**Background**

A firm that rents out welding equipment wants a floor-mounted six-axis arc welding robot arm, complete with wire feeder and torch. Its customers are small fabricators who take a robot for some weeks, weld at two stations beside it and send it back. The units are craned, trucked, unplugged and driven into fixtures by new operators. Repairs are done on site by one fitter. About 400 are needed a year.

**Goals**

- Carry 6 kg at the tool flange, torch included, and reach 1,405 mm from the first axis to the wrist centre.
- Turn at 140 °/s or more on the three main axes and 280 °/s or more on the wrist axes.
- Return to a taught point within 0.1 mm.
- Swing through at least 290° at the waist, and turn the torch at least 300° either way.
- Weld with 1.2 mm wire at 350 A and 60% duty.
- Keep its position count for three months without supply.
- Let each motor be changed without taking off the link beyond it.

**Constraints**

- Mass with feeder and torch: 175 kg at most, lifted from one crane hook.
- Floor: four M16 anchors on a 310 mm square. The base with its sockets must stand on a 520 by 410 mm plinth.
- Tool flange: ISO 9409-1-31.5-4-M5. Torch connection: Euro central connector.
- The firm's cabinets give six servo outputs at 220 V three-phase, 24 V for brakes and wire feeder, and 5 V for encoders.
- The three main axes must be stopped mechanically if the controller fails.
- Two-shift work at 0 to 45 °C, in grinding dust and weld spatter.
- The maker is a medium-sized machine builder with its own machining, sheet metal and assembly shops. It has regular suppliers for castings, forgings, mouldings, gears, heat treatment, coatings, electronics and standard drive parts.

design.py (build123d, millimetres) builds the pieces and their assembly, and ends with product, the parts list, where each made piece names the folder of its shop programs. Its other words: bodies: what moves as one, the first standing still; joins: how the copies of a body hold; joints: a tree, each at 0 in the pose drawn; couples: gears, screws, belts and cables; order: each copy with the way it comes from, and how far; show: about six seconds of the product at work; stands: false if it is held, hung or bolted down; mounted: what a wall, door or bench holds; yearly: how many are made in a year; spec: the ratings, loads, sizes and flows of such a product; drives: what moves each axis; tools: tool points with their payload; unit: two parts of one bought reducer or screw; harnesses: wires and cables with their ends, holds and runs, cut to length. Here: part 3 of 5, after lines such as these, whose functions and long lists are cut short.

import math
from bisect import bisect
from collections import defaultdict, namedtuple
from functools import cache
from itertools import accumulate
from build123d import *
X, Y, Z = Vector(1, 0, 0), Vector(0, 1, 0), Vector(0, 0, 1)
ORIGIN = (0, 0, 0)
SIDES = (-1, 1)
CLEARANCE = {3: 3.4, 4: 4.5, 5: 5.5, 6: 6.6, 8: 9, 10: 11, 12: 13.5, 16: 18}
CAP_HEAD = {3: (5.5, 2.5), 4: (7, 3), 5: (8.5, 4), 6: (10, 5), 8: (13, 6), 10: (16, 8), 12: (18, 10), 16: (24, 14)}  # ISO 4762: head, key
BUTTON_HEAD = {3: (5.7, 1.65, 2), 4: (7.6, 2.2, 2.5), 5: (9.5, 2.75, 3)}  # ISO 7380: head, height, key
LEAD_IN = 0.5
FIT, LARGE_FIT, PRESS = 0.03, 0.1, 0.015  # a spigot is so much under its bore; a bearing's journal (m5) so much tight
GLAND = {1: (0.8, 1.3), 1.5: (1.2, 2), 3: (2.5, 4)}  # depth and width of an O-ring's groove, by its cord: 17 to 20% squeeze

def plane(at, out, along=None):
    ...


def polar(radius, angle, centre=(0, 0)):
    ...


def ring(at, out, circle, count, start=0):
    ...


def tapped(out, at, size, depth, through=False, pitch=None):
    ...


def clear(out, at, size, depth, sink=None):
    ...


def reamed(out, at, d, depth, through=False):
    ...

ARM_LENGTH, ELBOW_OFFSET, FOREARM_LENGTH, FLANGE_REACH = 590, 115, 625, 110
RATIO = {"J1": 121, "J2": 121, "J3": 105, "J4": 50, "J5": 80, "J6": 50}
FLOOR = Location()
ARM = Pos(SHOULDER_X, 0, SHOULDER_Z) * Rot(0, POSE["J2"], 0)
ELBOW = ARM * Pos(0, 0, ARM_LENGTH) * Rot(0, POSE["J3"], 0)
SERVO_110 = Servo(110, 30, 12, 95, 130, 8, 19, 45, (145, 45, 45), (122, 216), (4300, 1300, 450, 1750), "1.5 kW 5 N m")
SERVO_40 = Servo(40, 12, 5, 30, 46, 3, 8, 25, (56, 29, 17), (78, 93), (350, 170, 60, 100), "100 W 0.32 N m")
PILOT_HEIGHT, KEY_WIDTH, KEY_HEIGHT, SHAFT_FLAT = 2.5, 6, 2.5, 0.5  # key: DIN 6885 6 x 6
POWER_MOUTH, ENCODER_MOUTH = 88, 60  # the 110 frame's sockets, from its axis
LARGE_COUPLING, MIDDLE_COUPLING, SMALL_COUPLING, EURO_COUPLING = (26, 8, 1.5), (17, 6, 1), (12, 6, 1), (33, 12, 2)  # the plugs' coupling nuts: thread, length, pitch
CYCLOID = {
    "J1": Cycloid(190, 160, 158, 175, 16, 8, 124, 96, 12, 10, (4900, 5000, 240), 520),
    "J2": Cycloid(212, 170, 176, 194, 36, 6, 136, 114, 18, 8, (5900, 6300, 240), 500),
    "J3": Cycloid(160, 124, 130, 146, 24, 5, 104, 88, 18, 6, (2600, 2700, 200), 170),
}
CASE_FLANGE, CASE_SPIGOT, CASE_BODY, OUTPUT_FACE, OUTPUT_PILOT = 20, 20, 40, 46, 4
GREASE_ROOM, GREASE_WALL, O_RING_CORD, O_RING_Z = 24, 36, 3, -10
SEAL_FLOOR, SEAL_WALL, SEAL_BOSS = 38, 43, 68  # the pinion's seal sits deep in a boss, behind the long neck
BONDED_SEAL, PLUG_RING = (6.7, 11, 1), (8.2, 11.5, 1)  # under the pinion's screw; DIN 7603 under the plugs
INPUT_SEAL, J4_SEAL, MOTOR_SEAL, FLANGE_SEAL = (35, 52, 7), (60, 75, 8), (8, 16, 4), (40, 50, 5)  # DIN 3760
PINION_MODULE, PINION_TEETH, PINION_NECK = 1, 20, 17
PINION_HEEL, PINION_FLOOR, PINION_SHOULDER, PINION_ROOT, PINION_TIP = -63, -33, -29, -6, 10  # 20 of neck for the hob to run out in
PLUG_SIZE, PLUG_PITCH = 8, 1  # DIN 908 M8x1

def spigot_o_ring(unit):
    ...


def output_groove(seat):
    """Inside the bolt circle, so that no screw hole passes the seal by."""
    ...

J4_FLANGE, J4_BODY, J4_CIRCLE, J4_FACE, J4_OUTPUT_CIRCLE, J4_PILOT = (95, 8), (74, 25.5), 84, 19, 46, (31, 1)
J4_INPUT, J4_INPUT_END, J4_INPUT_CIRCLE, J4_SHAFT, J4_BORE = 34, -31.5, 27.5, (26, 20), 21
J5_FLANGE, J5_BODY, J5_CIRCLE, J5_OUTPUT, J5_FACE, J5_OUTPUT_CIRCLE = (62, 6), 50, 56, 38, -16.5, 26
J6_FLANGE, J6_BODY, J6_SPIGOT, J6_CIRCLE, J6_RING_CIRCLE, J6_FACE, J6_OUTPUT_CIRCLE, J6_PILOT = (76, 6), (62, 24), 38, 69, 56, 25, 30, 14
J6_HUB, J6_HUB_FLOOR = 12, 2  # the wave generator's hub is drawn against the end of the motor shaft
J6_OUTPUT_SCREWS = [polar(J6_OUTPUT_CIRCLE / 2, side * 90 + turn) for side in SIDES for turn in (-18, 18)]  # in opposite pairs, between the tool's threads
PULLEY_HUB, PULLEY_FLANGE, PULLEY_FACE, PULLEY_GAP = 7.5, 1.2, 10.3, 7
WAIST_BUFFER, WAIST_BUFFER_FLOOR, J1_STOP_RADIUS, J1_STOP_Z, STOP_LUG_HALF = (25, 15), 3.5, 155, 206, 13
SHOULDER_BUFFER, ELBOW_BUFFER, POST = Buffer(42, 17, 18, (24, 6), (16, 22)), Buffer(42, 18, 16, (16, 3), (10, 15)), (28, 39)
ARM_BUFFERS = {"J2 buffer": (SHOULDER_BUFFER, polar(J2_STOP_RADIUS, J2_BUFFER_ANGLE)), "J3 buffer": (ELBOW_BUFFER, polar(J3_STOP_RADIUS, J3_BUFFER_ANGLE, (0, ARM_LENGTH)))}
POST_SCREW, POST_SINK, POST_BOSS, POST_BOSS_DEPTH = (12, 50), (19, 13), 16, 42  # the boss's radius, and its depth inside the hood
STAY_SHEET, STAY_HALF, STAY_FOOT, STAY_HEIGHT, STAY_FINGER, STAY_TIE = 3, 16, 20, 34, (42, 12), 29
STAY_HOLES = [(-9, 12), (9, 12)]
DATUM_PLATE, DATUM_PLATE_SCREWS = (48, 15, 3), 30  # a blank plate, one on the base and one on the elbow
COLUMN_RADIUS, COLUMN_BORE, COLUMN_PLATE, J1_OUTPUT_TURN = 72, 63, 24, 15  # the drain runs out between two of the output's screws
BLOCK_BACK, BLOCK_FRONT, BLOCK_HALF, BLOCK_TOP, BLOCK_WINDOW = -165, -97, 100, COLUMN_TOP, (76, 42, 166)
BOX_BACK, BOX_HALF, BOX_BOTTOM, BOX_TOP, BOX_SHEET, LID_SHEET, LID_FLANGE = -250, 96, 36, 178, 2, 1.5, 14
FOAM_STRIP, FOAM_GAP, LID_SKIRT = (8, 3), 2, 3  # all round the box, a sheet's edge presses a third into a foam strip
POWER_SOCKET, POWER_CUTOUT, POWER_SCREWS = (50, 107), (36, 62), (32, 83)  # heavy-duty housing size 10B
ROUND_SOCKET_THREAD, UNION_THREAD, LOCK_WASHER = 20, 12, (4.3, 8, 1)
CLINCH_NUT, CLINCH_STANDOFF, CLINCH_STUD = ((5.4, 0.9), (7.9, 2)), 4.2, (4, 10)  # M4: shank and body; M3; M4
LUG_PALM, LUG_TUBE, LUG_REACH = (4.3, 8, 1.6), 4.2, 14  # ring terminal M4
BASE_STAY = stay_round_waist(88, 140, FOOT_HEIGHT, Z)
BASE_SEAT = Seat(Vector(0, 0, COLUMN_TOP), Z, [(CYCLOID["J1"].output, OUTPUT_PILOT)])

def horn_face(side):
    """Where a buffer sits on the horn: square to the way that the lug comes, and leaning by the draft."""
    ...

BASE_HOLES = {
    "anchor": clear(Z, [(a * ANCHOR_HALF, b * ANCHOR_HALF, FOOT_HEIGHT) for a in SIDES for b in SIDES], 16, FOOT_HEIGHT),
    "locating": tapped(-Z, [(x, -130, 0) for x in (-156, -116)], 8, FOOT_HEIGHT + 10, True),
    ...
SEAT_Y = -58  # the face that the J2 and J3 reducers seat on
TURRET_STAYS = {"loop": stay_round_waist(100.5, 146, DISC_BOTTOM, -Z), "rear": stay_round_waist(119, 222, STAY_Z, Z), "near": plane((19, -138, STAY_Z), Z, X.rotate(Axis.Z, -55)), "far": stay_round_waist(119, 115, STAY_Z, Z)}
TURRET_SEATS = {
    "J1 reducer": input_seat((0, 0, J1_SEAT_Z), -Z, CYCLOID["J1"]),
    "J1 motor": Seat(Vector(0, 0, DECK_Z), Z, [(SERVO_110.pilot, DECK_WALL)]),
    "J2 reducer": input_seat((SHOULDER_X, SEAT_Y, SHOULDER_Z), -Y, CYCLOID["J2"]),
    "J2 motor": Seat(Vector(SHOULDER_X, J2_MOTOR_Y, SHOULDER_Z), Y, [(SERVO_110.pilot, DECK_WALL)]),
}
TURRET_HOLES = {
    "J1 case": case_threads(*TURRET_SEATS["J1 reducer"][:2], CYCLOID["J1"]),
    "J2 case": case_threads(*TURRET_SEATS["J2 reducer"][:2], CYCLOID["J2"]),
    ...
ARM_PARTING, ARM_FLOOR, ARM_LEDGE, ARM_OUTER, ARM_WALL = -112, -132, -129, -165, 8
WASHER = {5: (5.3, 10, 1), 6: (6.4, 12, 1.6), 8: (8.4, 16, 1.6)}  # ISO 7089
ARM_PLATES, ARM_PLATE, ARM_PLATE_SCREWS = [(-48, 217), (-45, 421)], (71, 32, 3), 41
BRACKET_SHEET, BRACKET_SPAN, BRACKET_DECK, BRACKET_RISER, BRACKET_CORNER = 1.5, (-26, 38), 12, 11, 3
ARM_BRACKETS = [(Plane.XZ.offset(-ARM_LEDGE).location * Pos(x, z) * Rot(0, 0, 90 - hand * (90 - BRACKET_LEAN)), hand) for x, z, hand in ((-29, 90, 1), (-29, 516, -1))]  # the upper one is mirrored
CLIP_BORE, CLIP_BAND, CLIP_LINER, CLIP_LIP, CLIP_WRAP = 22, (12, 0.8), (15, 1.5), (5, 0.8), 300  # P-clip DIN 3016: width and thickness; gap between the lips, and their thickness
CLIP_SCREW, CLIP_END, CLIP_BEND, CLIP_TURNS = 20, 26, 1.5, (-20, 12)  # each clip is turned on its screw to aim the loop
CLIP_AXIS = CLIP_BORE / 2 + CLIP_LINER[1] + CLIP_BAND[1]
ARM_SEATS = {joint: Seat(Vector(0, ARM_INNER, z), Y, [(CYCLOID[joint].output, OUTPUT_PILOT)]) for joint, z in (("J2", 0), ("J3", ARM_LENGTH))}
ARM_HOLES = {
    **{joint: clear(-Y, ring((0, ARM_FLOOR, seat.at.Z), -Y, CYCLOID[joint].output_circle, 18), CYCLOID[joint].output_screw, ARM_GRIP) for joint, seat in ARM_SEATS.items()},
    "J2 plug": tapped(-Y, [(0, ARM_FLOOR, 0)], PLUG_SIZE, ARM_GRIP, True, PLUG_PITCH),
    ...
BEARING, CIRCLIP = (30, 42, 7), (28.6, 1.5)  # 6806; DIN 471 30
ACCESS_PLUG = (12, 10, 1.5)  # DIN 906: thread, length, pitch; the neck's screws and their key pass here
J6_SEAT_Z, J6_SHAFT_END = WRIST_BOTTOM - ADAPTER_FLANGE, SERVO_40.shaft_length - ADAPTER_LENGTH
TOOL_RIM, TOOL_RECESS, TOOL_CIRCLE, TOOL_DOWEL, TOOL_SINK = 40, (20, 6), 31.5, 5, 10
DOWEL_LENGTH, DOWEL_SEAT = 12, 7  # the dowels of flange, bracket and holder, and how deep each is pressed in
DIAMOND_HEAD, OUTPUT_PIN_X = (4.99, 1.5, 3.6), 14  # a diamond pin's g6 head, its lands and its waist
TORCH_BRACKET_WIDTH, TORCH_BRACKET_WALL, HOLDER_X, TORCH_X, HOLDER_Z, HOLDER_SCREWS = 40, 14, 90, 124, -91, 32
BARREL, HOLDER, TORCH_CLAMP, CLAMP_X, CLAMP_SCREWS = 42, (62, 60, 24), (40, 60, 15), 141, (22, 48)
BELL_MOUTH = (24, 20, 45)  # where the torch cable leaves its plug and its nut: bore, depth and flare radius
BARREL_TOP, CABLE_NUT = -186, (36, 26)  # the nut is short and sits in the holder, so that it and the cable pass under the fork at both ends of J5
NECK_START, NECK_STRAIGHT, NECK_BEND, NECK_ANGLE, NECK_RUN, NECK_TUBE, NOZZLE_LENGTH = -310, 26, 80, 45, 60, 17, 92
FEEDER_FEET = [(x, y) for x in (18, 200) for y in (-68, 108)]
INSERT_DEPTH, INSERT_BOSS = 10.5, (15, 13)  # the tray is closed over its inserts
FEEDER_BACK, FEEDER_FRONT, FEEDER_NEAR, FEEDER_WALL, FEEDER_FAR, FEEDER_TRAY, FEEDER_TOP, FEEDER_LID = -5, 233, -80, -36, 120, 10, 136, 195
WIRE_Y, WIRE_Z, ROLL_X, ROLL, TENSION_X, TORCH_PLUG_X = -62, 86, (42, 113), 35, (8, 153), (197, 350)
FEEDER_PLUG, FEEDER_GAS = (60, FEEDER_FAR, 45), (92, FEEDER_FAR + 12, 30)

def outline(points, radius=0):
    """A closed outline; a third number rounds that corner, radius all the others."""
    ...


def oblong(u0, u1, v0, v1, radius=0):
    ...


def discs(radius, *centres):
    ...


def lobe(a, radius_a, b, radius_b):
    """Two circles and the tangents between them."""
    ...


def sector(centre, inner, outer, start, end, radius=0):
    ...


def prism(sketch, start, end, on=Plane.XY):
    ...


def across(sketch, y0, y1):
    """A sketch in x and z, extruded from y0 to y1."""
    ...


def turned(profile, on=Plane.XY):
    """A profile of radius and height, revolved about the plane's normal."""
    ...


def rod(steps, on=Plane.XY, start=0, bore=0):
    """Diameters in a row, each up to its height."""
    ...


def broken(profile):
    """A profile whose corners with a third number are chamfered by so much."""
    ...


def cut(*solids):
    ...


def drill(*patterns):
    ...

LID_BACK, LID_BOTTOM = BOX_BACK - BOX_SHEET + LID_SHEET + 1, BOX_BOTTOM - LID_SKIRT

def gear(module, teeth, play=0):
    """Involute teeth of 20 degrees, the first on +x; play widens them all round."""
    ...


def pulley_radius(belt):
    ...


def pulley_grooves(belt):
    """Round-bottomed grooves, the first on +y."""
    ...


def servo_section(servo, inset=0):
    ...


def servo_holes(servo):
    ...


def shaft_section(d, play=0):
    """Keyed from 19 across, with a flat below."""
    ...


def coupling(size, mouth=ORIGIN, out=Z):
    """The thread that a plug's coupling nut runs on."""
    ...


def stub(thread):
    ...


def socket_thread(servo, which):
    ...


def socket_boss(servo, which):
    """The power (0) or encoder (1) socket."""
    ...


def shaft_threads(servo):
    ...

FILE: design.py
def make_servo_brake(servo):
    start, end = servo.lengths[0], sum(servo.lengths[:2])
    with BuildPart() as brake:
        add(prism(servo_section(servo), start, end - 1))
        add(prism(servo_section(servo, 1), end - 1, end))
        if servo.sockets[0] > start:
            add(socket_boss(servo, 0))
        cut(rod([(servo.shaft + 1, end)], start=start))
    return brake.part


def make_servo_encoder(servo):
    start, end = sum(servo.lengths[:2]), sum(servo.lengths)
    with BuildPart() as encoder:
        add(prism(servo_section(servo, servo.frame // 55 * 2), start, end))
        chamfer(encoder.edges().group_by(Axis.Z)[-1], servo.frame / 40)
        add(socket_boss(servo, 1))
        cut(rod([(servo.frame * 0.6, end - 6)], start=start))
    return encoder.part


def make_elbow_plug(size, shell):
    """Right-angle plug: out of the socket along z, its cable clamp toward +x."""
    reach, drop = size
    with BuildPart() as plug:
        add(rod([(shell + 6, 9), (shell + 8, 21), (shell, 26), (shell + 4, 38), (shell - 2, reach - 14)]))
        with BuildSketch(Plane.XY.offset(reach - 14)):
            Circle(shell / 2 - 1)
        revolve(axis=Axis((14, 0, reach - 14), Y), revolution_arc=90)
        add(rod([(shell - 2, 17), (shell + 4, 29), (shell - 4, drop)], plane((0, 0, reach), X), 14))
        add(prism(oblong(drop - 11, drop - 1, -6, 6, 2), reach - shell / 2 - 6, reach + shell / 2 + 6))
        drill(coupling(LARGE_COUPLING))
    return plug.part

def make_small_plug(size, thread):
    """Lies on its socket at z = 0; the cable leaves toward +x."""
    tail, width, height = size
    with BuildPart() as plug:
        add(prism(oblong(-width / 2, width / 2 + 2, -width / 2, width / 2, 2), 0, height))
        add(rod([(height - 1, tail)], plane((0, 0, height / 2), X), width / 2))
        drill(coupling(thread))
    return plug.part


# ---------------------------------------------------------------- Bought: reducers


def case_holes(unit):
    return clear(Z, ring((0, 0, CASE_FLANGE), Z, unit.circle, unit.count, 180 / unit.count), unit.screw, CASE_FLANGE, (CAP_HEAD[unit.screw][0] + 1, unit.screw - 1))


def output_threads(unit):
    return tapped(Z, ring((0, 0, OUTPUT_FACE), Z, unit.output_circle, unit.output_count), unit.output_screw, 2 * unit.output_screw + 3)


def make_cycloid_case(unit):
    depth, width = GLAND[O_RING_CORD]
    with BuildPart() as case:
        add(rod([(unit.spigot - LARGE_FIT, O_RING_Z - width / 2), (unit.spigot - 2 * depth, O_RING_Z + width / 2), (unit.spigot - LARGE_FIT, 0), (unit.flange, CASE_FLANGE), (unit.body, CASE_BODY)], start=-CASE_SPIGOT))
        cut(rod([(unit.output + 0.1, 0), (unit.output - 10, CASE_FLANGE), (unit.output + 0.1, CASE_BODY)], start=-CASE_SPIGOT))
        drill(case_holes(unit))
    return case.part


def make_cycloid_output(unit):
    with BuildPart() as output:
        add(rod([(unit.output - FIT, -0.05), (unit.output - 10.1, CASE_FLANGE + 0.05), (unit.output - LARGE_FIT, OUTPUT_FACE)], start=1 - CASE_SPIGOT))
        cut(rod([(36.1, 1.95), (46.1, 18.05), (36.1, OUTPUT_FACE)], start=-CASE_SPIGOT))
        drill(output_threads(unit))
    return output.part


def make_cycloid_eccentric():
    with BuildPart() as shaft:
        add(rod([(36, 2), (46, 18), (36, 28)], start=PINION_ROOT))
        cut(prism(gear(PINION_MODULE, PINION_TEETH, 0.1), PINION_ROOT, PINION_TIP), rod([(24, 28)], start=PINION_TIP))
    return shaft.part


J4_CASE_HOLES = clear(Z, ring((0, 0, J4_FLANGE[1]), Z, J4_CIRCLE, 12), 3, J4_FLANGE[1])
J4_OUTPUT_THREADS = tapped(Z, ring((0, 0, J4_FACE), Z, J4_OUTPUT_CIRCLE, 8), 4, 6)
J4_INPUT_THREADS = tapped(-Z, ring((0, 0, J4_INPUT_END), -Z, J4_INPUT_CIRCLE, 6, 7.5), 3, 4.5)
J5_CASE_HOLES = clear(Z, ring((0, 0, J5_FLANGE[1]), Z, J5_CIRCLE, 8, 22.5), 3, J5_FLANGE[1])
J5_OUTPUT_THREADS = tapped(-Z, ring((0, 0, J5_FACE), -Z, J5_OUTPUT_CIRCLE, 6), 4, 7.5)
J6_CASE_HOLES = clear(Z, ring((0, 0, J6_FLANGE[1]), Z, J6_CIRCLE, 8, 22.5), 3, J6_FLANGE[1])
J6_RING_THREADS = tapped(Z, ring((0, 0, J6_BODY[1]), Z, J6_RING_CIRCLE, 4, 45), 3, 6)
J6_OUTPUT_THREADS = tapped(Z, [(x, y, J6_FACE) for x, y in J6_OUTPUT_SCREWS], 4, 8)


def make_j4_reducer_housing():
    with BuildPart() as housing:
        add(rod([(J4_BODY[0] - FIT, 0), (J4_FLANGE[0] - FIT, J4_FLANGE[1]), (J4_BODY[0], J4_FACE - 1)], start=-J4_BODY[1]))
        cut(rod([(J4_INPUT + 0.1, -18), (56, 3.95), (68.1, 12.05), (62.1, J4_FACE)], start=-J4_BODY[1]))
        drill(J4_CASE_HOLES)
    return housing.part


def make_j4_flexspline():
    with BuildPart() as output:
        add(rod([(52, 4), (68, 12), (62, J4_FACE)], start=-17))
        cut(rod([(50.2, 3), (J4_SHAFT[0] + 0.1, J4_FACE - J4_PILOT[1]), (J4_PILOT[0], J4_FACE)], start=-17))
        drill(J4_OUTPUT_THREADS)
    return output.part


def make_j4_wave_generator():
    with BuildPart() as shaft:
        add(rod([(J4_INPUT - FIT, -17.9), (50, -8), J4_SHAFT], start=J4_INPUT_END, bore=J4_BORE))
        drill(J4_INPUT_THREADS)
    return shaft.part


def make_j5_reducer_housing():
    with BuildPart() as housing:
        add(rod([(J5_BODY - FIT, 0), J5_FLANGE], start=-11.5))
        cut(rod([(J5_OUTPUT + 0.1, -10.05), (45.1, -5.95), (44, 4), (8.1, J5_FLANGE[1])], start=-11.5))
        drill(J5_CASE_HOLES)
    return housing.part


def make_j5_flexspline():
    with BuildPart() as output:
        add(rod([(J5_OUTPUT - FIT, -10), (45, -6), (43, 3.5)], start=J5_FACE))
        cut(rod([(41.6, 3.5)], start=-5))
        drill(J5_OUTPUT_THREADS)
    return output.part


def make_j5_wave_generator():
    with BuildPart() as shaft:
        add(rod([(41.4, 3), (14, 3.9), (8, PULLEY_GAP)], start=-3))
        add(prism(shaft_section(8), PULLEY_GAP, 26))
    return shaft.part


def make_j6_reducer_housing():
    with BuildPart() as housing:
        add(rod([(J6_SPIGOT - FIT, 0), J6_FLANGE, (J6_BODY[0] - FIT, J6_BODY[1])], start=-PILOT_HEIGHT))
        cut(rod([(30, 0.9), (37, 10.95), (49.1, 16.05), (44.1, J6_BODY[1])], start=-PILOT_HEIGHT))
        drill(J6_CASE_HOLES, J6_RING_THREADS)
    return housing.part


def make_j6_flexspline():
    with BuildPart() as output:
        add(rod([(36, 11), (49, 16), (44, J6_FACE)], start=1))
        cut(rod([(34.6, 9), (J6_PILOT, J6_FACE)], start=1))
        drill(J6_OUTPUT_THREADS, reamed(Z, [(OUTPUT_PIN_X, 0, J6_FACE)], TOOL_DOWEL, DOWEL_SEAT))
    return output.part


def make_j6_wave_generator():
    with BuildPart() as cam:
        add(rod([(34.4, 8.9), (J6_HUB, J6_SHAFT_END + J6_HUB_FLOOR)], start=1, bore=CLEARANCE[3]))
        cut(prism(shaft_section(SERVO_40.shaft), 1, J6_SHAFT_END))
    return cam.part


# ---------------------------------------------------------------- Bought: belts, bearings, seals, screws


def pulley_thread(shaft):
    return tapped(X, [(shaft / 2 + 7, 0, PULLEY_HUB / 2)], 4, 8, True)


def make_pulley(belt, shaft):
    rim, face = 2 * pulley_radius(belt), PULLEY_HUB + PULLEY_FLANGE
    with BuildPart() as pulley:
        add(rod([(shaft + 14, PULLEY_HUB), (round(rim + 4), face), (rim, face + PULLEY_FACE), (round(rim + 4), face + PULLEY_FACE + PULLEY_FLANGE)], bore=shaft))
        cut(prism(pulley_grooves(belt), face, face + PULLEY_FACE))
        drill(pulley_thread(shaft))
    return pulley.part


def make_belt(belt):
    """Round a pulley at the origin and one on +x."""
    inner, far = pulley_radius(belt), (belt.centres, 0)
    steps = round(belt.centres / belt.pitch)
    teeth = [(k * belt.pitch, side * inner) for k in range(1, steps) for side in SIDES]
    teeth += [polar(inner, start + 360 * k / belt.teeth, centre) for centre, start in (((0, 0), 90), (far, -90)) for k in range(belt.teeth // 2 + 1)]
    with BuildPart() as part:
        with BuildSketch():
            add(lobe((0, 0), inner + belt.land + belt.back, far, inner + belt.land + belt.back))
            add(lobe((0, 0), inner, far, inner), mode=Mode.SUBTRACT)
            add(discs(belt.groove / 2 - 0.05, *teeth))
        extrude(amount=belt.width / 2, both=True)
    return part.part


def make_bearing_ring(inner):
    bore_d, outer_d, width = BEARING
    middle = (bore_d + outer_d) / 2
    race = [(middle - 2, 2), (middle + 2, width - 2), (middle - 2, width)]
    with BuildPart() as bearing:
        if inner:
            add(rod(race, bore=bore_d))
        else:
            add(rod([(outer_d, width)]))
            cut(rod([(middle + 1, 1.95), (middle + 2.1, width - 1.95), (middle + 1, width)]))
    return bearing.part


def make_circlip():
    with BuildPart() as clip:
        extrude(sector((0, 0), CIRCLIP[0] / 2, 17, 15, 345), CIRCLIP[1])
    return clip.part


def make_lip_seal(size):  # as fitted: free, its rim is 0.2 to 0.3 larger and its lip 1 smaller
    shaft, outer, width = size
    lip = width / 2 - 0.5
    with BuildPart() as seal:
        add(turned([(shaft / 2, lip), (shaft / 2 + 1, lip), (shaft / 2 + 1.8, width - 1), (outer / 2 - 1, width - 1), (outer / 2 - 1, 0), (outer / 2, 0), (outer / 2, width), (shaft / 2 + 0.8, width), (shaft / 2, lip + 1)]))
    return seal.part


def make_o_ring(size, cord):
    with BuildPart() as o_ring:
        Torus((size + cord) / 2, cord / 2)
    return o_ring.part


def hexagon(flats):
    with BuildSketch() as sketch:
        RegularPolygon(flats / 2, 6, major_radius=False)
    return sketch.sketch


@cache
def make_screw(standard, size, length):
    with BuildPart() as screw:
        add(rod([(size, 0)], start=-length))
        if standard == "ISO4762":
            head, key = CAP_HEAD[size]
            add(rod([(head, size)]))
            cut(prism(hexagon(key), size / 2, size))
        elif standard == "ISO7380":
            head, height, key = BUTTON_HEAD[size]
            add(turned([(0, 0), (head / 2, 0), (head / 2, height, 0.85 * height), (0, height)]))
            cut(prism(hexagon(key), 0.4 * height, height))
        elif standard == "ISO4017":
            add(prism(hexagon(13), 0, 5.3))
        else:
            cut(prism(hexagon(size / 2), -min(length / 2, size), 0))
    return screw.part


def make_grease_plug():
    with BuildPart() as plug:
        add(rod([(PLUG_SIZE, 0), (12, 3)], start=-8))
        cut(prism(hexagon(4), -2, 3))
    return plug.part


def make_dowel(d, length):
    with BuildPart() as dowel:
        add(rod([(d, length)]))
        chamfer(dowel.edges().filter_by(GeomType.CIRCLE), 0.3)
    return dowel.part


def make_diamond_pin():
    head, land, waist = DIAMOND_HEAD
    with BuildPart() as pin:
        add(turned(broken([(0, DOWEL_SEAT), (head / 2, DOWEL_SEAT), (head / 2, DOWEL_LENGTH, LEAD_IN), (0, DOWEL_LENGTH)])))
        extrude(outline([(side * x, side * y) for side in SIDES for x, y in ((land / 2, -head / 2), (waist / 2, 0), (land / 2, head / 2))]), DOWEL_LENGTH, mode=Mode.INTERSECT)
        add(turned(broken([(0, 0), (TOOL_DOWEL / 2, 0, LEAD_IN), (TOOL_DOWEL / 2, DOWEL_SEAT), (0, DOWEL_SEAT)])))
    return pin.part


def buffer_stud(buffer):
    return tapped(Z, [(0, 0, -buffer.collar[1])], *buffer.stud)


def make_buffer_pin(buffer):
    (collar, sunk), (size, length) = buffer.collar, buffer.stud
    with BuildPart() as pin:
        add(rod([(size, -sunk), (collar - LARGE_FIT, 0), (buffer.pin, buffer.height)], start=-sunk - length))
        cut(prism(hexagon(8), buffer.height - 5, buffer.height))
    return pin.part


def make_buffer_sleeve(buffer):
    with BuildPart() as sleeve:
        add(rod([(buffer.sleeve, buffer.height)], start=1, bore=buffer.pin))
        chamfer(sleeve.edges().group_by(Axis.Z)[-1].sort_by(SortBy.RADIUS)[-1], (buffer.sleeve - buffer.pin) / 8)
    return sleeve.part


def make_waist_buffer():
    with BuildPart() as buffer:
        add(rod([WAIST_BUFFER]))
        fillet(buffer.edges().sort_by(Axis.Z)[-1], 2)
        drill(clear(Z, [(0, 0, WAIST_BUFFER[1])], 4, WAIST_BUFFER[1], (8, WAIST_BUFFER[1] - WAIST_BUFFER_FLOOR)))
    return buffer.part


def make_bush(size):
    """Its flange stands on z = 0."""
    inner, outer, length, flange, thickness = size
    with BuildPart() as bush:
        add(turned([(inner / 2, thickness - length), (outer / 2 - 0.3, thickness - length), (outer / 2, thickness - length + 1), (outer / 2, 0), (flange / 2, 0), (flange / 2, thickness), (inner / 2, thickness, thickness)]))
    return bush.part


def make_lid_seal():
    """Inside the lid, along the edges of the connector plate and of its floor."""
    (width, thickness), inner, roof = FOAM_STRIP, BOX_HALF - LID_SHEET, BOX_TOP - LID_SHEET
    with BuildPart() as seal:
        add(prism(outline([(-inner, LID_BOTTOM), (inner, LID_BOTTOM), (inner, roof, LID_SHEET), (-inner, roof, LID_SHEET)]), BOX_BACK - BOX_SHEET, BLOCK_BACK - thickness, Plane.YZ))
        cut(prism(oblong(thickness - inner, inner - thickness, 0, roof - thickness), BOX_BACK - BOX_SHEET, BLOCK_BACK, Plane.YZ))
        cut(prism(oblong(-BOX_HALF, BOX_HALF, LID_BOTTOM + width, BOX_TOP), BOX_BACK - BOX_SHEET + width, BLOCK_BACK, Plane.YZ))
    return seal.part


def make_base_seal():
    """Round the window in the base, under the front edges of the box."""
    width, thickness = FOAM_STRIP
    half, top = BOX_HALF + (width - LID_SHEET) / 2, BOX_TOP + (width - LID_SHEET) / 2
    with BuildPart() as seal:
        with BuildSketch(Plane.YZ.offset(BLOCK_BACK)):
            add(oblong(-half, half, LID_BOTTOM, top))
            add(oblong(width - half, half - width, LID_BOTTOM + width, top - width), mode=Mode.SUBTRACT)
        extrude(amount=-thickness)
    return seal.part


def make_washer(inner, outer, height):
    with BuildPart() as washer:
        add(rod([(outer, height)], bore=inner))
    return washer.part


def make_standoff(size, length, stud):
    """Stands on z = 0 with its stud below; without a stud it is tapped from below."""
    with BuildPart() as standoff:
        extrude(hexagon({4: 7, 5: 10}[size]), length)
        if stud:
            add(rod([(size, 0)], start=-stud))
        drill(standoff_thread(size, length, stud))
    return standoff.part


def standoff_thread(size, length, stud):
    return tapped(Z if stud else -Z, [(0, 0, length if stud else 0)], size, min(2.5 * size, length - 2.5))


def make_access_plug():
    size, length, _ = ACCESS_PLUG
    with BuildPart() as plug:
        add(rod([(size, 0)], start=-length))  # its thread tapers 1 in 16
        cut(prism(hexagon(size / 2), -length / 2, 0))
    return plug.part


def make_clinch_nut():
    (neck, depth), body = CLINCH_NUT
    with BuildPart() as nut:
        add(rod([(neck, 0), body], start=-depth, bore=4))
    return nut.part


def make_earth_lug():
    hole, width, sheet = LUG_PALM
    with BuildPart() as lug:
        add(prism(lobe((0, 0), width / 2, (width, 0), LUG_TUBE / 2 - 0.5), 0, sheet))
        add(rod([(LUG_TUBE, LUG_REACH)], plane((0, 0, LUG_TUBE / 2 + 0.1), X), LUG_REACH / 2))
        cut(rod([(hole, sheet)]))
    return lug.part


def make_clip_band():
    (width, sheet), centre = CLIP_BAND, (0, CLIP_AXIS)
    loop, bend, upper = CLIP_AXIS - sheet / 2, CLIP_BEND + sheet / 2, 1.5 * sheet + FIT
    fall = math.degrees(math.asin((CLIP_AXIS - upper - bend) / (loop + bend)))
    knee = polar(loop + bend, -fall, centre)
    with BuildPart() as band:
        with BuildLine(Plane.XZ) as path:
            Line((CLIP_END, sheet / 2), (0, sheet / 2))
            CenterArc(centre, loop, -90, -270 - fall)
            CenterArc(knee, bend, 180 - fall, 90 + fall)
            Line((knee[0], upper), (CLIP_END, upper))
        with BuildSketch(plane((CLIP_END, 0, sheet / 2), -X)):
            Rectangle(width, sheet)
        sweep(path=path.line)
        fillet(band.edges().filter_by(Axis.Z).group_by(Axis.X)[-1], 0.4 * width)
        drill(clear(-Z, [(CLIP_SCREW, 0, 0)], 4, 3 * sheet))
    return band.part


def make_clip_liner():
    (width, sheet), (wide, rubber), (gap, lip) = CLIP_BAND, CLIP_LINER, CLIP_LIP
    with BuildPart() as liner:
        with BuildSketch(Plane.YZ):
            add(oblong(-wide / 2, wide / 2, -lip, sheet + rubber))
            add([oblong(-width / 2 - FIT, width / 2 + FIT, -FIT, sheet + FIT), oblong(-gap / 2, gap / 2, -lip, 0)], mode=Mode.SUBTRACT)
        revolve(axis=Axis((0, 0, CLIP_AXIS), Y), revolution_arc=CLIP_WRAP)
        split(bisect_by=Plane.XY)  # the screw presses the lips flat on the deck
    return liner.part


def make_tie_mount():
    with BuildPart() as mount:
        add(prism(oblong(-5, 15, -4, 4, 1), 0, 2))
        add(prism(oblong(4, 15, -4, 4, 1), 2, 5))
        cut(across(oblong(6.5, 12.5, 1, 3.2), -5, 5))
        drill(clear(Z, [(0, 0, 2)], 3, 2))
    return mount.part


# ---------------------------------------------------------------- Bought: sockets


def make_power_socket():
    with BuildPart() as socket:
        add(prism(oblong(-21.5, 21.5, -46.5, 46.5, 4), 0, 4))
        add(prism(oblong(-21, 21, -36.5, 36.5, 5), 4, 27))
        cut(prism(oblong(-17.5, 17.5, -32.5, 32.5, 2), 16, 27))
        add(prism(oblong(-17, 17, -30, 30, 2), -14, 0))
        drill(clear(Z, [(a * POWER_SCREWS[0] / 2, b * POWER_SCREWS[1] / 2, 4) for a in SIDES for b in SIDES], 4, 4))
    return socket.part


def make_round_socket(thread, height, collar=5):
    with BuildPart() as socket:
        add(rod([(thread, 0), (thread + collar, 3), (thread + 2, height)], start=-10))
        cut(rod([(thread - 3, height)], start=4, bore=thread - 6))
    return socket.part


def make_gas_union():
    with BuildPart() as union:
        add(rod([(UNION_THREAD, 0), (UNION_THREAD + 5, 4), (UNION_THREAD, 12)], start=-10, bore=4))
    return union.part


def make_nut(thread, flats, height):
    with BuildPart() as nut:
        extrude(hexagon(flats), height)
        cut(rod([(thread, height)]))
    return nut.part


# ---------------------------------------------------------------- Bought: wire feeder, standing on z = 0

FEEDER_THREADS = tapped(-Z, [(x, y, 0) for x, y in FEEDER_FEET], 8, INSERT_DEPTH, True)
PLATE_Y, GUARD_Y, TRIM_X = WIRE_Y + 7, WIRE_Y - 14, (44, 121)
WIRE_LINE = plane((0, WIRE_Y, WIRE_Z), X)
FEEDER_SOCKET_THREAD, OUTLET_THREAD = coupling(MIDDLE_COUPLING, FEEDER_PLUG, Y), coupling(EURO_COUPLING, (TORCH_PLUG_X[0], WIRE_Y, WIRE_Z), X)
TORCH_PLUG_THREAD = coupling(EURO_COUPLING, (0, 0, TORCH_PLUG_X[0]))
ROLLS, ROLL_AXLE, WIRE_GUIDE = [(x, WIRE_Z + side * (ROLL / 2 + 0.2)) for side in SIDES for x in ROLL_X], 10, (sum(ROLL_X) / 2, WIRE_Z)
FEEDER_CASE_THREADS = {
    "tray": tapped(-Z, [(218, -50, FEEDER_TRAY), (10, 90, FEEDER_TRAY)], 5, 18),
    "lid": tapped(Z, [(x, FEEDER_WALL + 22, FEEDER_TOP) for x in (20, 208)], 5, 2, True),
    "nipple": tapped(-X, [(FEEDER_BACK, WIRE_Y, WIRE_Z + 8), (FEEDER_BACK, WIRE_Y + 40, WIRE_Z)], 10, 3, True, 1),
    "current": tapped(-X, [(FEEDER_BACK, WIRE_Y, 52)], 16, 3, True, 1),
    "water": tapped(X, [(FEEDER_FRONT, 30, 50), (FEEDER_FRONT, 50, 22)], 10, 2, True, 1),
    "gas": tapped(Y, [(FEEDER_GAS[0], FEEDER_FAR, FEEDER_GAS[2])], 10, 2, True, 1),
}
VALVE_THREAD = tapped(Y, [(FEEDER_GAS[0], FEEDER_FAR - 2, FEEDER_GAS[2])], 10, 9, True, 1)
FEED_PLATE_THREADS = {
    "guard": tapped(-Y, [(x, GUARD_Y, z) for x, z in (*ROLLS[:2], WIRE_GUIDE)], 5, 10),
    "roll cap": tapped(-Y, [(x, GUARD_Y, z) for x, z in ROLLS[2:]], 5, 10),
    "stem": tapped(Z, [(x, WIRE_Y - 4, 98) for x in TENSION_X], 6, 6, True),
    "outlet": tapped(X, [(160, WIRE_Y, WIRE_Z)], 10, 16, True, 1),
    "trim": tapped(-Y, [(x, PLATE_Y, 27) for x in TRIM_X], 4, 7),
}
FEED_MOTOR_THREADS = tapped(-Y, [(WIRE_GUIDE[0], FEEDER_WALL + 2, z) for z in (32, 62)], 5, 12)
PIVOT_THREADS = tapped(-Y, [(WIRE_GUIDE[0] + side * 8, PLATE_Y - 2, 122) for side in SIDES], 6, 10)
TRIM_THREADS = {
    "tray": tapped(-Y, [(x, FEEDER_NEAR, FEEDER_TRAY / 2) for x in TRIM_X], 4, 7),
    "case": tapped(-Y, [(222, FEEDER_WALL, 126)], 4, 2, True),
}
STEM_THREAD, CURRENT_THREAD = coupling((6, 10, 1), (0, 0, 29)), tapped(-Y, [(178, WIRE_Y - 3, 48)], 10, 6, True)


def before(threads, grip, sink=None):
    """The clearance holes in what lies in front of these threads."""
    return clear(threads.out, [p + threads.out * grip for p in threads.at], threads.d, grip, sink)


def make_feeder_tray():
    with BuildPart() as tray:
        add(prism(oblong(FEEDER_BACK + 8, FEEDER_FRONT - 4, FEEDER_NEAR, FEEDER_FAR, 3), 0, FEEDER_TRAY))
        add(across(oblong(161, 191, 1, 60, 5), WIRE_Y + 3, FEEDER_WALL))
        add(prism(discs(INSERT_BOSS[0] / 2, *FEEDER_FEET), 0, INSERT_BOSS[1]))
        drill(FEEDER_THREADS, TRIM_THREADS["tray"], before(FEEDER_CASE_THREADS["tray"], FEEDER_TRAY, (10, 5)))
    return tray.part


def make_feeder_case():
    with BuildPart() as case:
        add(prism(oblong(FEEDER_BACK, FEEDER_FRONT, FEEDER_WALL, FEEDER_FAR, 3), FEEDER_TRAY, FEEDER_TOP))
        cut(prism(oblong(FEEDER_BACK + 2, FEEDER_FRONT - 2, FEEDER_WALL + 2, FEEDER_FAR - 2), FEEDER_TRAY, FEEDER_TOP - 2))
        add(prism(oblong(FEEDER_BACK, FEEDER_BACK + 3, FEEDER_NEAR, FEEDER_WALL + 3), FEEDER_TRAY, FEEDER_TOP - 16))
        add(prism(oblong(205, FEEDER_FRONT - 1, FEEDER_NEAR + 2, FEEDER_WALL + 1), FEEDER_TRAY, WIRE_Z - 23))
        add(prism(oblong(FEEDER_BACK + 1, 16, 84, 96), FEEDER_TRAY, 35))
        add(stub(FEEDER_SOCKET_THREAD))
        cut(prism(discs(INSERT_BOSS[0] / 2 + 1, *FEEDER_FEET), 0, INSERT_BOSS[1] + 1))
        drill(*FEEDER_CASE_THREADS.values(), TRIM_THREADS["case"], before(FEED_MOTOR_THREADS, 2))
    return case.part


def make_feeder_lid():
    with BuildPart() as lid:
        add(prism(oblong(FEEDER_BACK, FEEDER_FRONT + 1, FEEDER_WALL - 2, FEEDER_WALL + 44, 2), FEEDER_TOP, FEEDER_LID))
        cut(prism(oblong(FEEDER_BACK + 2, FEEDER_FRONT - 1, FEEDER_WALL, FEEDER_WALL + 44), FEEDER_TOP + 2, FEEDER_LID))
        drill(before(FEEDER_CASE_THREADS["lid"], 2))
    return lid.part


def make_feed_motor():
    with BuildPart() as motor:
        add(across(oblong(40, 116, 20, 100, 12), FEEDER_WALL + 2, FEEDER_WALL + 72))
        add(rod([(62, 204), (44, 224)], plane((0, FEEDER_WALL + 38, 64), X), 116))
        drill(FEED_MOTOR_THREADS)
    return motor.part


def make_gas_valve():
    x, _, z = FEEDER_GAS
    with BuildPart() as valve:
        add(prism(oblong(x - 14, x + 14, FEEDER_FAR - 46, FEEDER_FAR - 2, 3), FEEDER_TRAY, z + 10))
        add(rod([(26, z + 44)], plane((x, FEEDER_FAR - 24, 0), Z), z + 10))
        drill(VALVE_THREAD)
    return valve.part


def make_feed_plate():
    with BuildPart() as plate:
        add(across(outline([(13, 14), (150, 14), (150, 56), (160, 64), (160, 98), (1, 98), (1, 62), (13, 54)], 3), GUARD_Y, FEEDER_WALL))
        cut(across(outline([(18, 19), (144, 19), (144, 100), (18, 100)], 3), GUARD_Y, PLATE_Y))
        add(across(discs(ROLL_AXLE / 2, *ROLLS, WIRE_GUIDE), GUARD_Y, PLATE_Y))
        drill(*FEED_PLATE_THREADS.values(), before(FEED_MOTOR_THREADS, FEEDER_WALL + 2 - PLATE_Y, (10, 11)))
    return plate.part


def make_pressure_arms():
    top = [(143, 122), (98, 122), (92, 131), (66, 131), (60, 122), (19, 122)]
    with BuildPart() as arms:
        add(across(outline([(19, 20), (143, 20), *top], 2), PLATE_Y - 2, PLATE_Y))
        add(across(outline([(19, 110), (143, 110), *top], 2), PLATE_Y, FEEDER_WALL))
        cut(across(discs(ROLL_AXLE / 2 + FIT, *ROLLS, WIRE_GUIDE), GUARD_Y, PLATE_Y))
        drill(PIVOT_THREADS, before(FEED_PLATE_THREADS["trim"], 2))
    return arms.part


def make_feed_roll():
    with BuildPart() as roll:
        add(rod([(ROLL, 4.4), (ROLL - 1.2, 5.6), (ROLL, 12), (16, PLATE_Y - 2 - GUARD_Y)], bore=ROLL_AXLE + FIT))
    return roll.part


def make_feeder_knob(size, length):
    with BuildPart() as knob:
        add(rod([(size, 0), (15, length)], start=-9))
        chamfer(knob.edges().sort_by(Axis.Z)[-1], 1.5)
    return knob.part


def make_roll_guard():
    with BuildPart() as guard:
        add(across(outline([(1, 96), (1, 62), (25, 37), (135, 37), (159, 64), (159, 96), (112, 96), (108, 111), (47, 111), (43, 96)], 3), GUARD_Y - 3, GUARD_Y))
        cut(across(discs(9, *ROLLS[2:]), GUARD_Y - 3, GUARD_Y))
        drill(before(FEED_PLATE_THREADS["guard"], 3))
    return guard.part


def make_tension_stem():
    with BuildPart() as stem:
        add(rod([(6, 0), (13, 20), (7, 29)], start=-5))
        add(stub(STEM_THREAD))
    return stem.part


def make_tension_knob():
    with BuildPart() as knob:
        add(turned([(0, 29), (7, 29), (10, 43), (10, 71, 4), (0, 71)]))
        cut(prism(discs(1.5, *(polar(10.5, 45 * k) for k in range(8))), 37, 71))
        drill(STEM_THREAD)
    return knob.part


def make_feeder_outlet():
    with BuildPart() as outlet:
        add(prism(hexagon(28), 160, 182, WIRE_LINE))
        add(rod([(30, TORCH_PLUG_X[0])], WIRE_LINE, 182))
        add([stub(OUTLET_THREAD), stub(FEED_PLATE_THREADS["outlet"])])
        add(across(outline([(166, 36), (190, 36), (190, 76), (166, 76)], 6), WIRE_Y - 3, WIRE_Y + 3))
        drill(CURRENT_THREAD)
    return outlet.part


def make_current_bolt():
    with BuildPart() as bolt:
        add(rod([(10, 0), (22, 2)], start=-6))
        add(prism(hexagon(16), 2, 9))
    return bolt.part


def make_feeder_nipple():
    with BuildPart() as nipple:
        add(rod([(10, 0), (13, 4)], start=-3))
        add(prism(hexagon(18), 4, 16))
        cut(rod([(5, 16)], start=-3))
    return nipple.part


def make_current_plug():
    with BuildPart() as plug:
        add(turned([(0, -3), (8, -3), (8, 0), (11, 0), (11, 5), (14, 5), (14, 22), (10.5, 42), (10.5, 49), (6, 49), (6, 30), (0, 30)]))
    return plug.part


def make_water_coupling():
    with BuildPart() as part:
        add(rod([(10, 0), (12, 8), (17, 25), (12, 30)], start=-3))
    return part.part


def make_gas_elbow():
    with BuildPart() as elbow:
        add(rod([(10, 0), (13, 19)], start=-9))
        add(rod([(11, 16)], plane((0, 0, 12), X)))
    return elbow.part


# ---------------------------------------------------------------- Bought: torch, along z at the heights of the wrist


def bell_mouth():
    bore, depth, flare = BELL_MOUTH
    lip = (bore / 2 + flare - math.sqrt(flare ** 2 - depth ** 2), depth)
    with BuildPart() as mouth:
        with BuildSketch(Plane.XZ):
            with BuildLine():
                Polyline(lip, (0, depth), (0, 0), (bore / 2, 0))
                TangentArc((bore / 2, 0), lip, tangent=(0, 1))
            make_face()
        revolve(axis=Axis.Z)
    return mouth.part


def make_torch_plug():
    start, end = TORCH_PLUG_X
    with BuildPart() as plug:
        add(rod([(40, start + 10), (46, start + 33), (30, start + 42), (38, start + 51), (33, start + 84), (38, start + 91), (32, start + 122), (40, start + 141), (35, end)], start=start))
        add(prism(discs(2, *(polar(16, 60 * k) for k in range(6))), start + 51, start + 122))
        cut(prism(discs(2, *(polar(23.5, 30 * k) for k in range(12))), start + 10, start + 33))
        cut(Pos(0, 0, end - BELL_MOUTH[1]) * bell_mouth())
        drill(TORCH_PLUG_THREAD)
    return plug.part


def make_cable_nut():
    (d, length), screw = CABLE_NUT, plane((3, 0, 9), -Y)
    with BuildPart() as nut:
        extrude(hexagon(32), 17)
        add(rod([(d, 17)]), mode=Mode.INTERSECT)
        add(rod([(d - 3, 20), (d, length)], start=17))
        add(rod([(14, 20)], screw))
        cut(prism(hexagon(5), 17, 20, screw), Pos(0, 0, length - BELL_MOUTH[1]) * bell_mouth())
    return nut.part


def make_torch_nut():
    with BuildPart() as nut:
        add(rod([(34, 7), (30.5, 10), (34, 17), (30.5, 20), (34, 38), (28, 42)]))
        extrude(hexagon(30), 42, mode=Mode.INTERSECT)
        add(rod([(14, 20)], plane((3, 0, 30), -Y)))
        cut(prism(hexagon(5), 17, 20, plane((3, 0, 30), -Y)))
    return nut.part


def make_collision_sensor():
    with BuildPart() as barrel:
        add(turned([(0, NECK_START + 42), (13, NECK_START + 42), (13, -258), (19, -254), (19, -244), (17, -242), (BARREL / 2, -232), (BARREL / 2, BARREL_TOP - 2), (18, BARREL_TOP), (0, BARREL_TOP)]))
        drill(reamed(-X, [(-BARREL / 2, 0, HOLDER_Z - FLANGE_REACH)], TOOL_DOWEL, DOWEL_LENGTH - DOWEL_SEAT + 1))
    return barrel.part


NECK_CENTRE = (-NECK_BEND, 0, NECK_START - NECK_STRAIGHT)
NECK_END = Pos(NECK_CENTRE) * Rot(0, NECK_ANGLE, 0) * Pos(NECK_BEND, 0, 0) * Rot(180, 0, 0)


def make_torch_neck():
    with BuildPart() as neck:
        with BuildSketch(Plane.XY.offset(NECK_CENTRE[2])) as tube:
            Circle(NECK_TUBE / 2)
            Circle(3, mode=Mode.SUBTRACT)
        extrude(amount=NECK_STRAIGHT)
        revolve(tube.sketch, Axis(NECK_CENTRE, Y), NECK_ANGLE)
        add(rod([(NECK_TUBE, NECK_RUN)], Plane(NECK_END), bore=6))
    return neck.part


def make_gas_diffuser():
    with BuildPart() as diffuser:
        add(rod([(18, 6), (20, 30), (11, 60)], bore=6))
    return diffuser.part


def make_gas_nozzle():
    with BuildPart() as nozzle:
        add(turned([(5.5, 30), (9.5, 30), (9.5, 70), (8, NOZZLE_LENGTH), (6.5, NOZZLE_LENGTH), (7.5, 70), (7.5, 42), (5.5, 42)]))
    return nozzle.part


def make_contact_tip():
    with BuildPart() as tip:
        add(rod([(6, 60), (8, NOZZLE_LENGTH - 8), (5, NOZZLE_LENGTH - 1), (1.2, NOZZLE_LENGTH + 12)], start=52))
    return tip.part


# ---------------------------------------------------------------- Pieces and their places

ORANGE, BLACK = "#ff9a10 paint", "#222226 paint"
HARDENED = " hardened 300 HV"  # the washers under the reducers' screws, which bear on aluminium
PIECES, COPIES, SCREWS, JOINS = {}, defaultdict(list), {}, []


def fit(name, body, *places):
    """Adds copies of a piece to a body, and gives their names."""
    first = len(COPIES[name]) + 1
    COPIES[name] += [(body, place) for place in places]
    return [f"{name}-{first + k}" for k in range(len(places))]


def made(name, material, finish):
    PIECES[name] = {"folder": name.lower().replace(" ", "_"), "material": material, "finish": finish}
    return name


def bought(name, what, material=None, finish=None, grams=None, female=(), male=()):
    threads = [{"male": outside, "d": h.d, "pitch": h.pitch, "from": p, "to": p - h.out * h.depth} for outside, patterns in ((False, female), (True, male)) for h in patterns for p in h.at]
    PIECES[name] = {key: value for key, value in {"bought": what, "material": material, "finish": finish, "grams": grams, "threads": threads}.items() if value}
    return name


def shank(size, length, pitch=None):
    return [tapped(Z, [ORIGIN], size, length, pitch=pitch)] if length else []


def at(point, out, along=None):
    return plane(point, out, along).location


def over(frame, holes, rise=0):
    """A place above each hole; in a counterbore, on its floor."""
    return [frame * at(p + holes.out * (rise - (holes.sink[1] if holes.sink else 0)), holes.out) for p in holes.at]


def screws(name, body, places, size, length, standard="ISO4762", finish="blackened steel"):
    SCREWS[name] = (standard, size, length)
    return fit(bought(name, f"{standard} M{size}x{length}", finish=finish), body, *places)


def join(copies, other, how):
    JOINS.extend([copy, other[0], how] for copy in copies)
    return copies


def place_of(copy):
    name, _, number = copy.rpartition("-")
    return COPIES[name][int(number) - 1][1]


def point(frame, *xyz):
    return (frame * Pos(*xyz or ORIGIN)).position


def way(frame, direction=Z):
    return point(frame, direction) - frame.position


def put(copies, travel=0, side=Z):
    """A step of the assembly; side is the way it comes from, in the first copy's own axes."""
    return {"put": copies, "from": way(place_of(copies[0]), side), "travel": travel} if travel else {"put": copies}


def drive_in(copies):
    return put(copies, SCREWS[copies[0].rpartition("-")[0]][2] + 2)


def aside(name, steps, direction, travel):
    """A sub-assembly, built on the bench and then put in."""
    return [{"group": name, "steps": steps}, {"put": ["@" + name], "from": direction, "travel": travel}]


def mount_servo(servo, body, rotor_body, place):
    what = f"AC servo motor {servo.frame} frame 220 V {servo.rating}, with 24 V spring brake and 17-bit absolute encoder"
    name, (stator, brake, encoder, rotor) = f"Servo {servo.frame}", servo.grams
    sockets = [] if servo is SERVO_40 else [socket_thread(servo, which) for which in (0, 1)]
    return [*fit(bought(f"{name} stator", what, "steel", BLACK, stator, male=sockets[:1]), body, place),
            *fit(bought(f"{name} rotor", what, "steel", "bright steel", rotor, shaft_threads(servo)), rotor_body, place),
            *fit(bought(f"{name} brake", what, "steel", BLACK, brake), body, place),
            *fit(bought(f"{name} encoder", what, "aluminium", BLACK, encoder, male=sockets[1:]), body, place)]


def mount_seal(name, size, body, place, housing):
    return join(fit(bought(name, "rotary shaft seal DIN 3760 A {}x{}x{} FKM".format(*size), "rubber FKM", "black rubber", round((size[1]**2 - size[0]**2) * size[2] / 800)), body, place), housing, "press")


def mount_stay(body, place, direction=Z):
    stay = fit(made("Cable stay", "steel DC01", ORANGE), body, place)
    fixing = screws("Stay screw", body, [place * Pos(x, y, STAY_SHEET) for x, y in STAY_HOLES], 5, 10)
    return stay[0], [put(stay, 12, direction), drive_in(fixing)]


def mount_plugs(body, frame, holes, travel=12):
    washer = bought("Plug ring", "flat sealing ring DIN 7603 8 x 11.5 x 1, copper, for M8", "copper", "copper", 0.5)
    plug = bought("Grease plug", "screw plug DIN 908 M8x1", "steel", ORANGE, 5, male=shank(PLUG_SIZE, 8, PLUG_PITCH))
    return [put(fit(washer, body, *over(frame, holes)), travel), put(fit(plug, body, *over(frame, holes, PLUG_RING[2])), travel)]


def mount_o_rings(name, body, frame, *grooves):
    _, _, size, cord = grooves[0]
    return put(fit(bought(name, f"ORING {size:g}x{cord:g}", "rubber NBR"), body, *(frame * at(g.at + g.out * (cord / 2 - GLAND[cord][0]), g.out) for g in grooves)), 10)


def mount_datum_plate(body, place):
    heads = [place * Pos(side * DATUM_PLATE_SCREWS / 2, 0, DATUM_PLATE[2]) for side in SIDES]
    return [put(fit(made("Datum plate", "aluminium 5052-H32", "#dcdce6 paint"), body, place), 15), drive_in(screws("Button screw M4", body, heads, 4, 10, "ISO7380"))]

def mount_buffer(name, hole, grams):
    buffer, places = ARM_BUFFERS[hole][0], over(ARM, ARM_HOLES[hole], ARM_HOLES[hole].sink[1])
    what = f"stopper pin {buffer.sleeve} x {buffer.height} with M{buffer.stud[0]} stud, steel 12.9 with bonded polyurethane sleeve"
    pin = fit(bought(f"{name} pin", what, "alloy steel", "blackened steel", grams[0], male=[buffer_stud(buffer)]), "lower arm", *places)
    return put(pin + fit(bought(f"{name} sleeve", what, "TPU", "black rubber", grams[1]), "lower arm", *places), 32)


def mount_bushes(name, size, places, housing):
    bush = bought(name, "flanged plain bush {:g} x {:g} x {:g}, flange {:g}, plastic".format(*size), "PA6", "white plastic", size[0] // 8)
    return [put(join(fit(bush, "forearm", place), housing, "press"), travel) for place, travel in places]


def mount_pin(pin, place, holder, how="press"):
    """It stands out of a face along its z; a diamond pin leaves play along its x."""
    return put(join(fit(pin, "flange", place * Pos(0, 0, -DOWEL_SEAT)), holder, how), DOWEL_LENGTH)


def on_washers(name, body, places, size, length, finish, grade=""):
    washers = fit(bought(f"{name} washer", f"ISO7089 M{size}{grade}", finish=finish), body, *places)
    return [put(washers, 10), drive_in(screws(f"{name} screw", body, [place * Pos(0, 0, WASHER[size][2]) for place in places], size, length, finish=finish))]


def mount_posts(body, frame, holes):
    posts = fit(made("Stop post", "steel C45", ORANGE), body, *over(frame, holes))
    return [put(posts, 20), drive_in(screws("Post screw", body, over(frame, holes, POST[1] - POST_SINK[1]), *POST_SCREW, finish=ORANGE))]


def mount_socket(name, what, thread, pitch, body, place, sheet):
    socket = fit(bought(name, what, "brass", "nickel", 2 * thread, male=shank(thread, 10, pitch)), body, place)
    nut = bought(f"Panel nut M{thread}", f"panel nut M{thread}x{pitch}", "brass", "nickel", round(thread**2 / 100, 1), [tapped(Z, [(0, 0, 3)], thread, 3, True, pitch)])
    return [put(socket, 15), put(fit(nut, body, place * at((0, 0, -sheet), -Z)), 12)]


def mount_earth(body, place, on_stud=False):
    """A lug on a serrated washer, which bites through the paint."""
    washer = fit(bought("Earth lock washer", "serrated lock washer DIN 6798 A 4.3", "spring steel", "zinc steel"), body, place)
    lug = fit(bought("Earth lug", "bare ring terminal 2.5 mm2, M4", "copper", "tin", 1.2), body, place * Pos(0, 0, LOCK_WASHER[2]))
    top = place * Pos(0, 0, LOCK_WASHER[2] + LUG_PALM[2])
    fixing = fit(bought("Earth nut", "ISO4032 M4"), body, top) if on_stud else screws("Earth screw", body, [top], 4, 10, "ISO7380", "zinc steel")
    return [put(copies, 15) for copies in (washer, lug, fixing)]


def standoff(name, size, length, stud):
    kind = "male-female" if stud else "female"
    return bought(name, f"hexagon standoff M{size}x{length} {kind}", "steel", "zinc steel", round(size * size * length / 40), [standoff_thread(size, length, stud)], shank(size, stud))


def cycloid_drive(joint, body, driven, seat, output_place, housing, servo, motor_turn):
    """The steps that fit the reducer, and those that fit its motor."""
    unit, rotor_body = CYCLOID[joint], f"{joint} rotor"
    what = f"cycloidal reducer {unit.flange} mm, {RATIO[joint]} to 1, {unit.torque} N m, with angular contact main bearings"
    reducer = [*fit(bought(f"{joint} reducer case", what, "alloy steel", ORANGE, unit.grams[0]), body, seat),
               *fit(bought(f"{joint} reducer output", what, "alloy steel", "bright steel", unit.grams[1], [output_threads(unit)]), driven, output_place)]
    turned_seat = seat * Rot(0, 0, motor_turn)
    reducer += fit(bought(f"{joint} reducer eccentric", what, "alloy steel", "bright steel", unit.grams[2]), rotor_body, turned_seat)
    o_ring = fit(bought(f"{joint} O-ring", "ORING {:g}x{:g}".format(*spigot_o_ring(unit)), "rubber NBR"), body, seat * Pos(0, 0, O_RING_Z))
    seal = mount_seal("Pinion seal", INPUT_SEAL, body, seat * at((0, 0, INPUT_SEAL[2] - SEAL_FLOOR), -Z), housing)
    case_screws = screws(f"{joint} case screw", body, over(seat, case_holes(unit)), unit.screw, 25, finish=ORANGE)
    motor_place = turned_seat * at((0, 0, PINION_FLOOR - servo.shaft_length), -Z)
    motor = mount_servo(servo, body, rotor_body, motor_place)
    pinion = fit(made("Input pinion", "case-hardening steel 16MnCr5", "bright steel"), rotor_body, turned_seat)
    seal_washer = fit(bought("Seal washer", "bonded seal M6, 6.7 x 11 x 1, nitrile", "steel", "zinc steel", 0.3), rotor_body, turned_seat * Pos(0, 0, PINION_TIP))
    end_screw = screws("Pinion screw", rotor_body, [turned_seat * Pos(0, 0, PINION_TIP + BONDED_SEAL[2])], 6, 55)
    motor_screws = screws(f"Motor screw M{servo.screw}", body, over(motor_place, servo_holes(servo)), servo.screw, {8: 25, 6: 20}[servo.screw])
    return ([put(seal, 45, -Z), *aside(f"{joint} reducer", [put(reducer), {"put": o_ring, "in_place": "opened"}], way(seat), 30), drive_in(case_screws)],
            [*aside(f"{joint} motor", [put(motor), put(pinion, 35), put(seal_washer, 10), drive_in(end_screw)], way(motor_place), 100), drive_in(motor_screws)])


def mount_pulley(name, belt, shaft, body, place):
    what = f"timing pulley HTD {belt.pitch}M, {belt.teeth} teeth, {belt.width} mm belt, bore {shaft}"
    pulley = fit(bought(name, what, "aluminium 6061", "aluminium", 3 * shaft, [pulley_thread(shaft)]), body, place)
    grub = screws("Pulley set screw", body, [place * at((shaft / 2 - SHAFT_FLAT + 6, 0, PULLEY_HUB / 2), X)], 4, 6, "ISO4026")
    return [put(pulley, 25), drive_in(grub)]


def mount_belt(name, belt, body, place):
    what = f"timing belt round-tooth {belt.pitch} mm, {belt.width} wide, endless, {2 * belt.centres + belt.teeth * belt.pitch} long"
    PIECES[bought(name, what, "rubber", "black rubber", 10)]["flexible"] = True
    return {"put": fit(name, body, place), "in_place": "wound"}  # it goes on slack, with the motor inward of its place


def strain_wave(joint, what, bodies, places, grams, threads, finish="grey steel"):
    parts = (("reducer housing", finish), ("flexspline", "bright steel"), ("wave generator", "bright steel"))
    what = f"strain wave reducer, {what}, {RATIO[joint]} to 1, with crossed roller bearing"
    return [fit(bought(f"{joint} {part}", what, "alloy steel", look, weight, tapping), body, place)[0] for (part, look), body, place, weight, tapping in zip(parts, bodies, places, grams, threads)]


# Base
base = fit(made("Base", "ductile iron", "#2b2826 paint"), "base", FLOOR)
base_stay, base_stay_steps = mount_stay("base", BASE_STAY.location)
waist_buffers = fit(bought("Waist buffer", "polyurethane buffer 25 x 15, 95 Shore A, counterbored for M4", "TPU", "#4a1410 rubber", 8), "base", *(horn_face(side).location for side in SIDES))
base_steps = [put(base), *base_stay_steps, *mount_plugs("base", FLOOR, BASE_HOLES["drain plug"]),
              *(step for copy in waist_buffers for step in (put([copy], 10), put(screws("Buffer screw", "base", [place_of(copy) * Pos(0, 0, WAIST_BUFFER_FLOOR)], 4, 8, "ISO7380"), 22))),
              mount_o_rings("Output O-ring", "base", FLOOR, output_groove(BASE_SEAT))]

# Turret with the J1 and J2 drives
turret = fit(made("Turret", "ductile iron", ORANGE), "turret", FLOOR)
J1_SEAT, J2_SEAT = (at(*TURRET_SEATS[name][:2]) for name in ("J1 reducer", "J2 reducer"))
j1_reducer_steps, j1_motor_steps = cycloid_drive("J1", "turret", "base", J1_SEAT, J1_SEAT * Rot(0, 0, J1_OUTPUT_TURN), turret, SERVO_110, 180)
j2_reducer_steps, j2_motor_steps = cycloid_drive("J2", "turret", "lower arm", J2_SEAT, ARM * at((0, SEAT_Y, 0), -Y), turret, SERVO_110, 180)
turret_stays = {name: mount_stay("turret", stay.location) for name, stay in TURRET_STAYS.items()}
turret_steps = [
    *aside("turret", [put(turret), *j1_reducer_steps, *(step for _, steps in turret_stays.values() for step in steps)], Z, 60),
    drive_in(screws("J1 output screw", "base", over(FLOOR, BASE_HOLES["output"]), 10, 40)),
    *mount_plugs("turret", FLOOR, TURRET_HOLES["J1 plug"], 150), *mount_plugs("turret", FLOOR, TURRET_HOLES["J2 plug"]),
    *j1_motor_steps, *j2_reducer_steps, *j2_motor_steps,
]
motor_plug_steps = []
for motor, tail in (("Servo 110 stator-1", -Z), ("Servo 110 stator-2", -Y)):
    for name, what, mouth, z in (("Power plug", "7 pins 500 V 20 A", POWER_MOUTH, SERVO_110.sockets[0]), ("Encoder plug", "17 pins", ENCODER_MOUTH, SERVO_110.sockets[1])):
        plug = bought(name, f"right-angle circular servo plug, metal shell, {what}", "aluminium", "#4b5030 paint", 90, [coupling(LARGE_COUPLING)])
        motor_plug_steps.append(put(fit(plug, "turret", place_of(motor) * at((mouth, 0, z), X, tail)), 15))

# Lower arm
arm = fit(made("Lower arm", "aluminium A356", ORANGE), "lower arm", ARM)
brackets = [fit(made(name, "steel DC01", "zinc steel"), "lower arm", ARM * place) for name, (place, _) in zip(("Cable bracket", "Upper cable bracket"), ARM_BRACKETS)]
CLIPS = [ARM * place * at((hand * CLIP_SCREW, 0, BRACKET_DECK), Z, X * hand) * Rot(0, 0, turn) * Pos(-CLIP_SCREW, 0) for (place, hand), turn in zip(ARM_BRACKETS, CLIP_TURNS)]
clip_nuts = [join(fit(bought("Clinch nut", "CLINCH M4"), "lower arm", clip * at((CLIP_SCREW, 0, -BRACKET_SHEET), -Z)), bracket, "press") for clip, bracket in zip(CLIPS, brackets)]
arm_steps = [
    *aside("lower arm", [
        put(arm), mount_o_rings("Output O-ring", "lower arm", ARM, *map(output_groove, ARM_SEATS.values())),
        mount_buffer("Shoulder buffer", "J2 buffer", (87, 20)), mount_buffer("Buffer", "J3 buffer", (40, 23)),
        *(step for name, bracket, nut in zip(("lower bracket", "upper bracket"), brackets, clip_nuts) for step in aside(name, [put(bracket), put(nut, 10)], -Y, 40)),
        drive_in(screws("Stay screw", "lower arm", over(ARM, ARM_HOLES["bracket"], BRACKET_SHEET), 5, 10)),
        *mount_earth("lower arm", ARM * at(ARM_HOLES["earth"].at[0], -Y, Z - X)),
        put(fit(made("Arm plate", "aluminium 5052-H32", "#dcdce6 paint"), "lower arm", *(ARM * at((x, ARM_OUTER, z), -Y) for x, z in ARM_PLATES)), 10),
        drive_in(screws("Plate screw", "lower arm", over(ARM, ARM_HOLES["plate"], ARM_PLATE[2]), 5, 10, "ISO7380")),
    ], -Y, 40),
    *on_washers("J2 output", "lower arm", over(ARM, ARM_HOLES["J2"]), 8, 45, ORANGE, HARDENED),
]
CLIP_UNIT = f"P-clip {CLIP_BORE} mm, band {CLIP_BAND[0]} wide, rubber-lined steel, M4"
clip_parts = bought("Cable clip band", CLIP_UNIT, "steel", "zinc steel", 9), bought("Cable clip liner", CLIP_UNIT, "rubber EPDM", "black rubber", 2)
clip_steps = [
    *(put([fit(part, "lower arm", clip)[0] for part in clip_parts], 30) for clip in CLIPS),
    drive_in(screws("Clip screw", "lower arm", [clip * Pos(CLIP_SCREW, 0, 2 * CLIP_BAND[1] + FIT) for clip in CLIPS], 4, 8, finish="zinc steel")),
]

# Elbow with the J3 and J4 drives
elbow = fit(made("Elbow housing", "aluminium A356", ORANGE), "elbow", ELBOW)
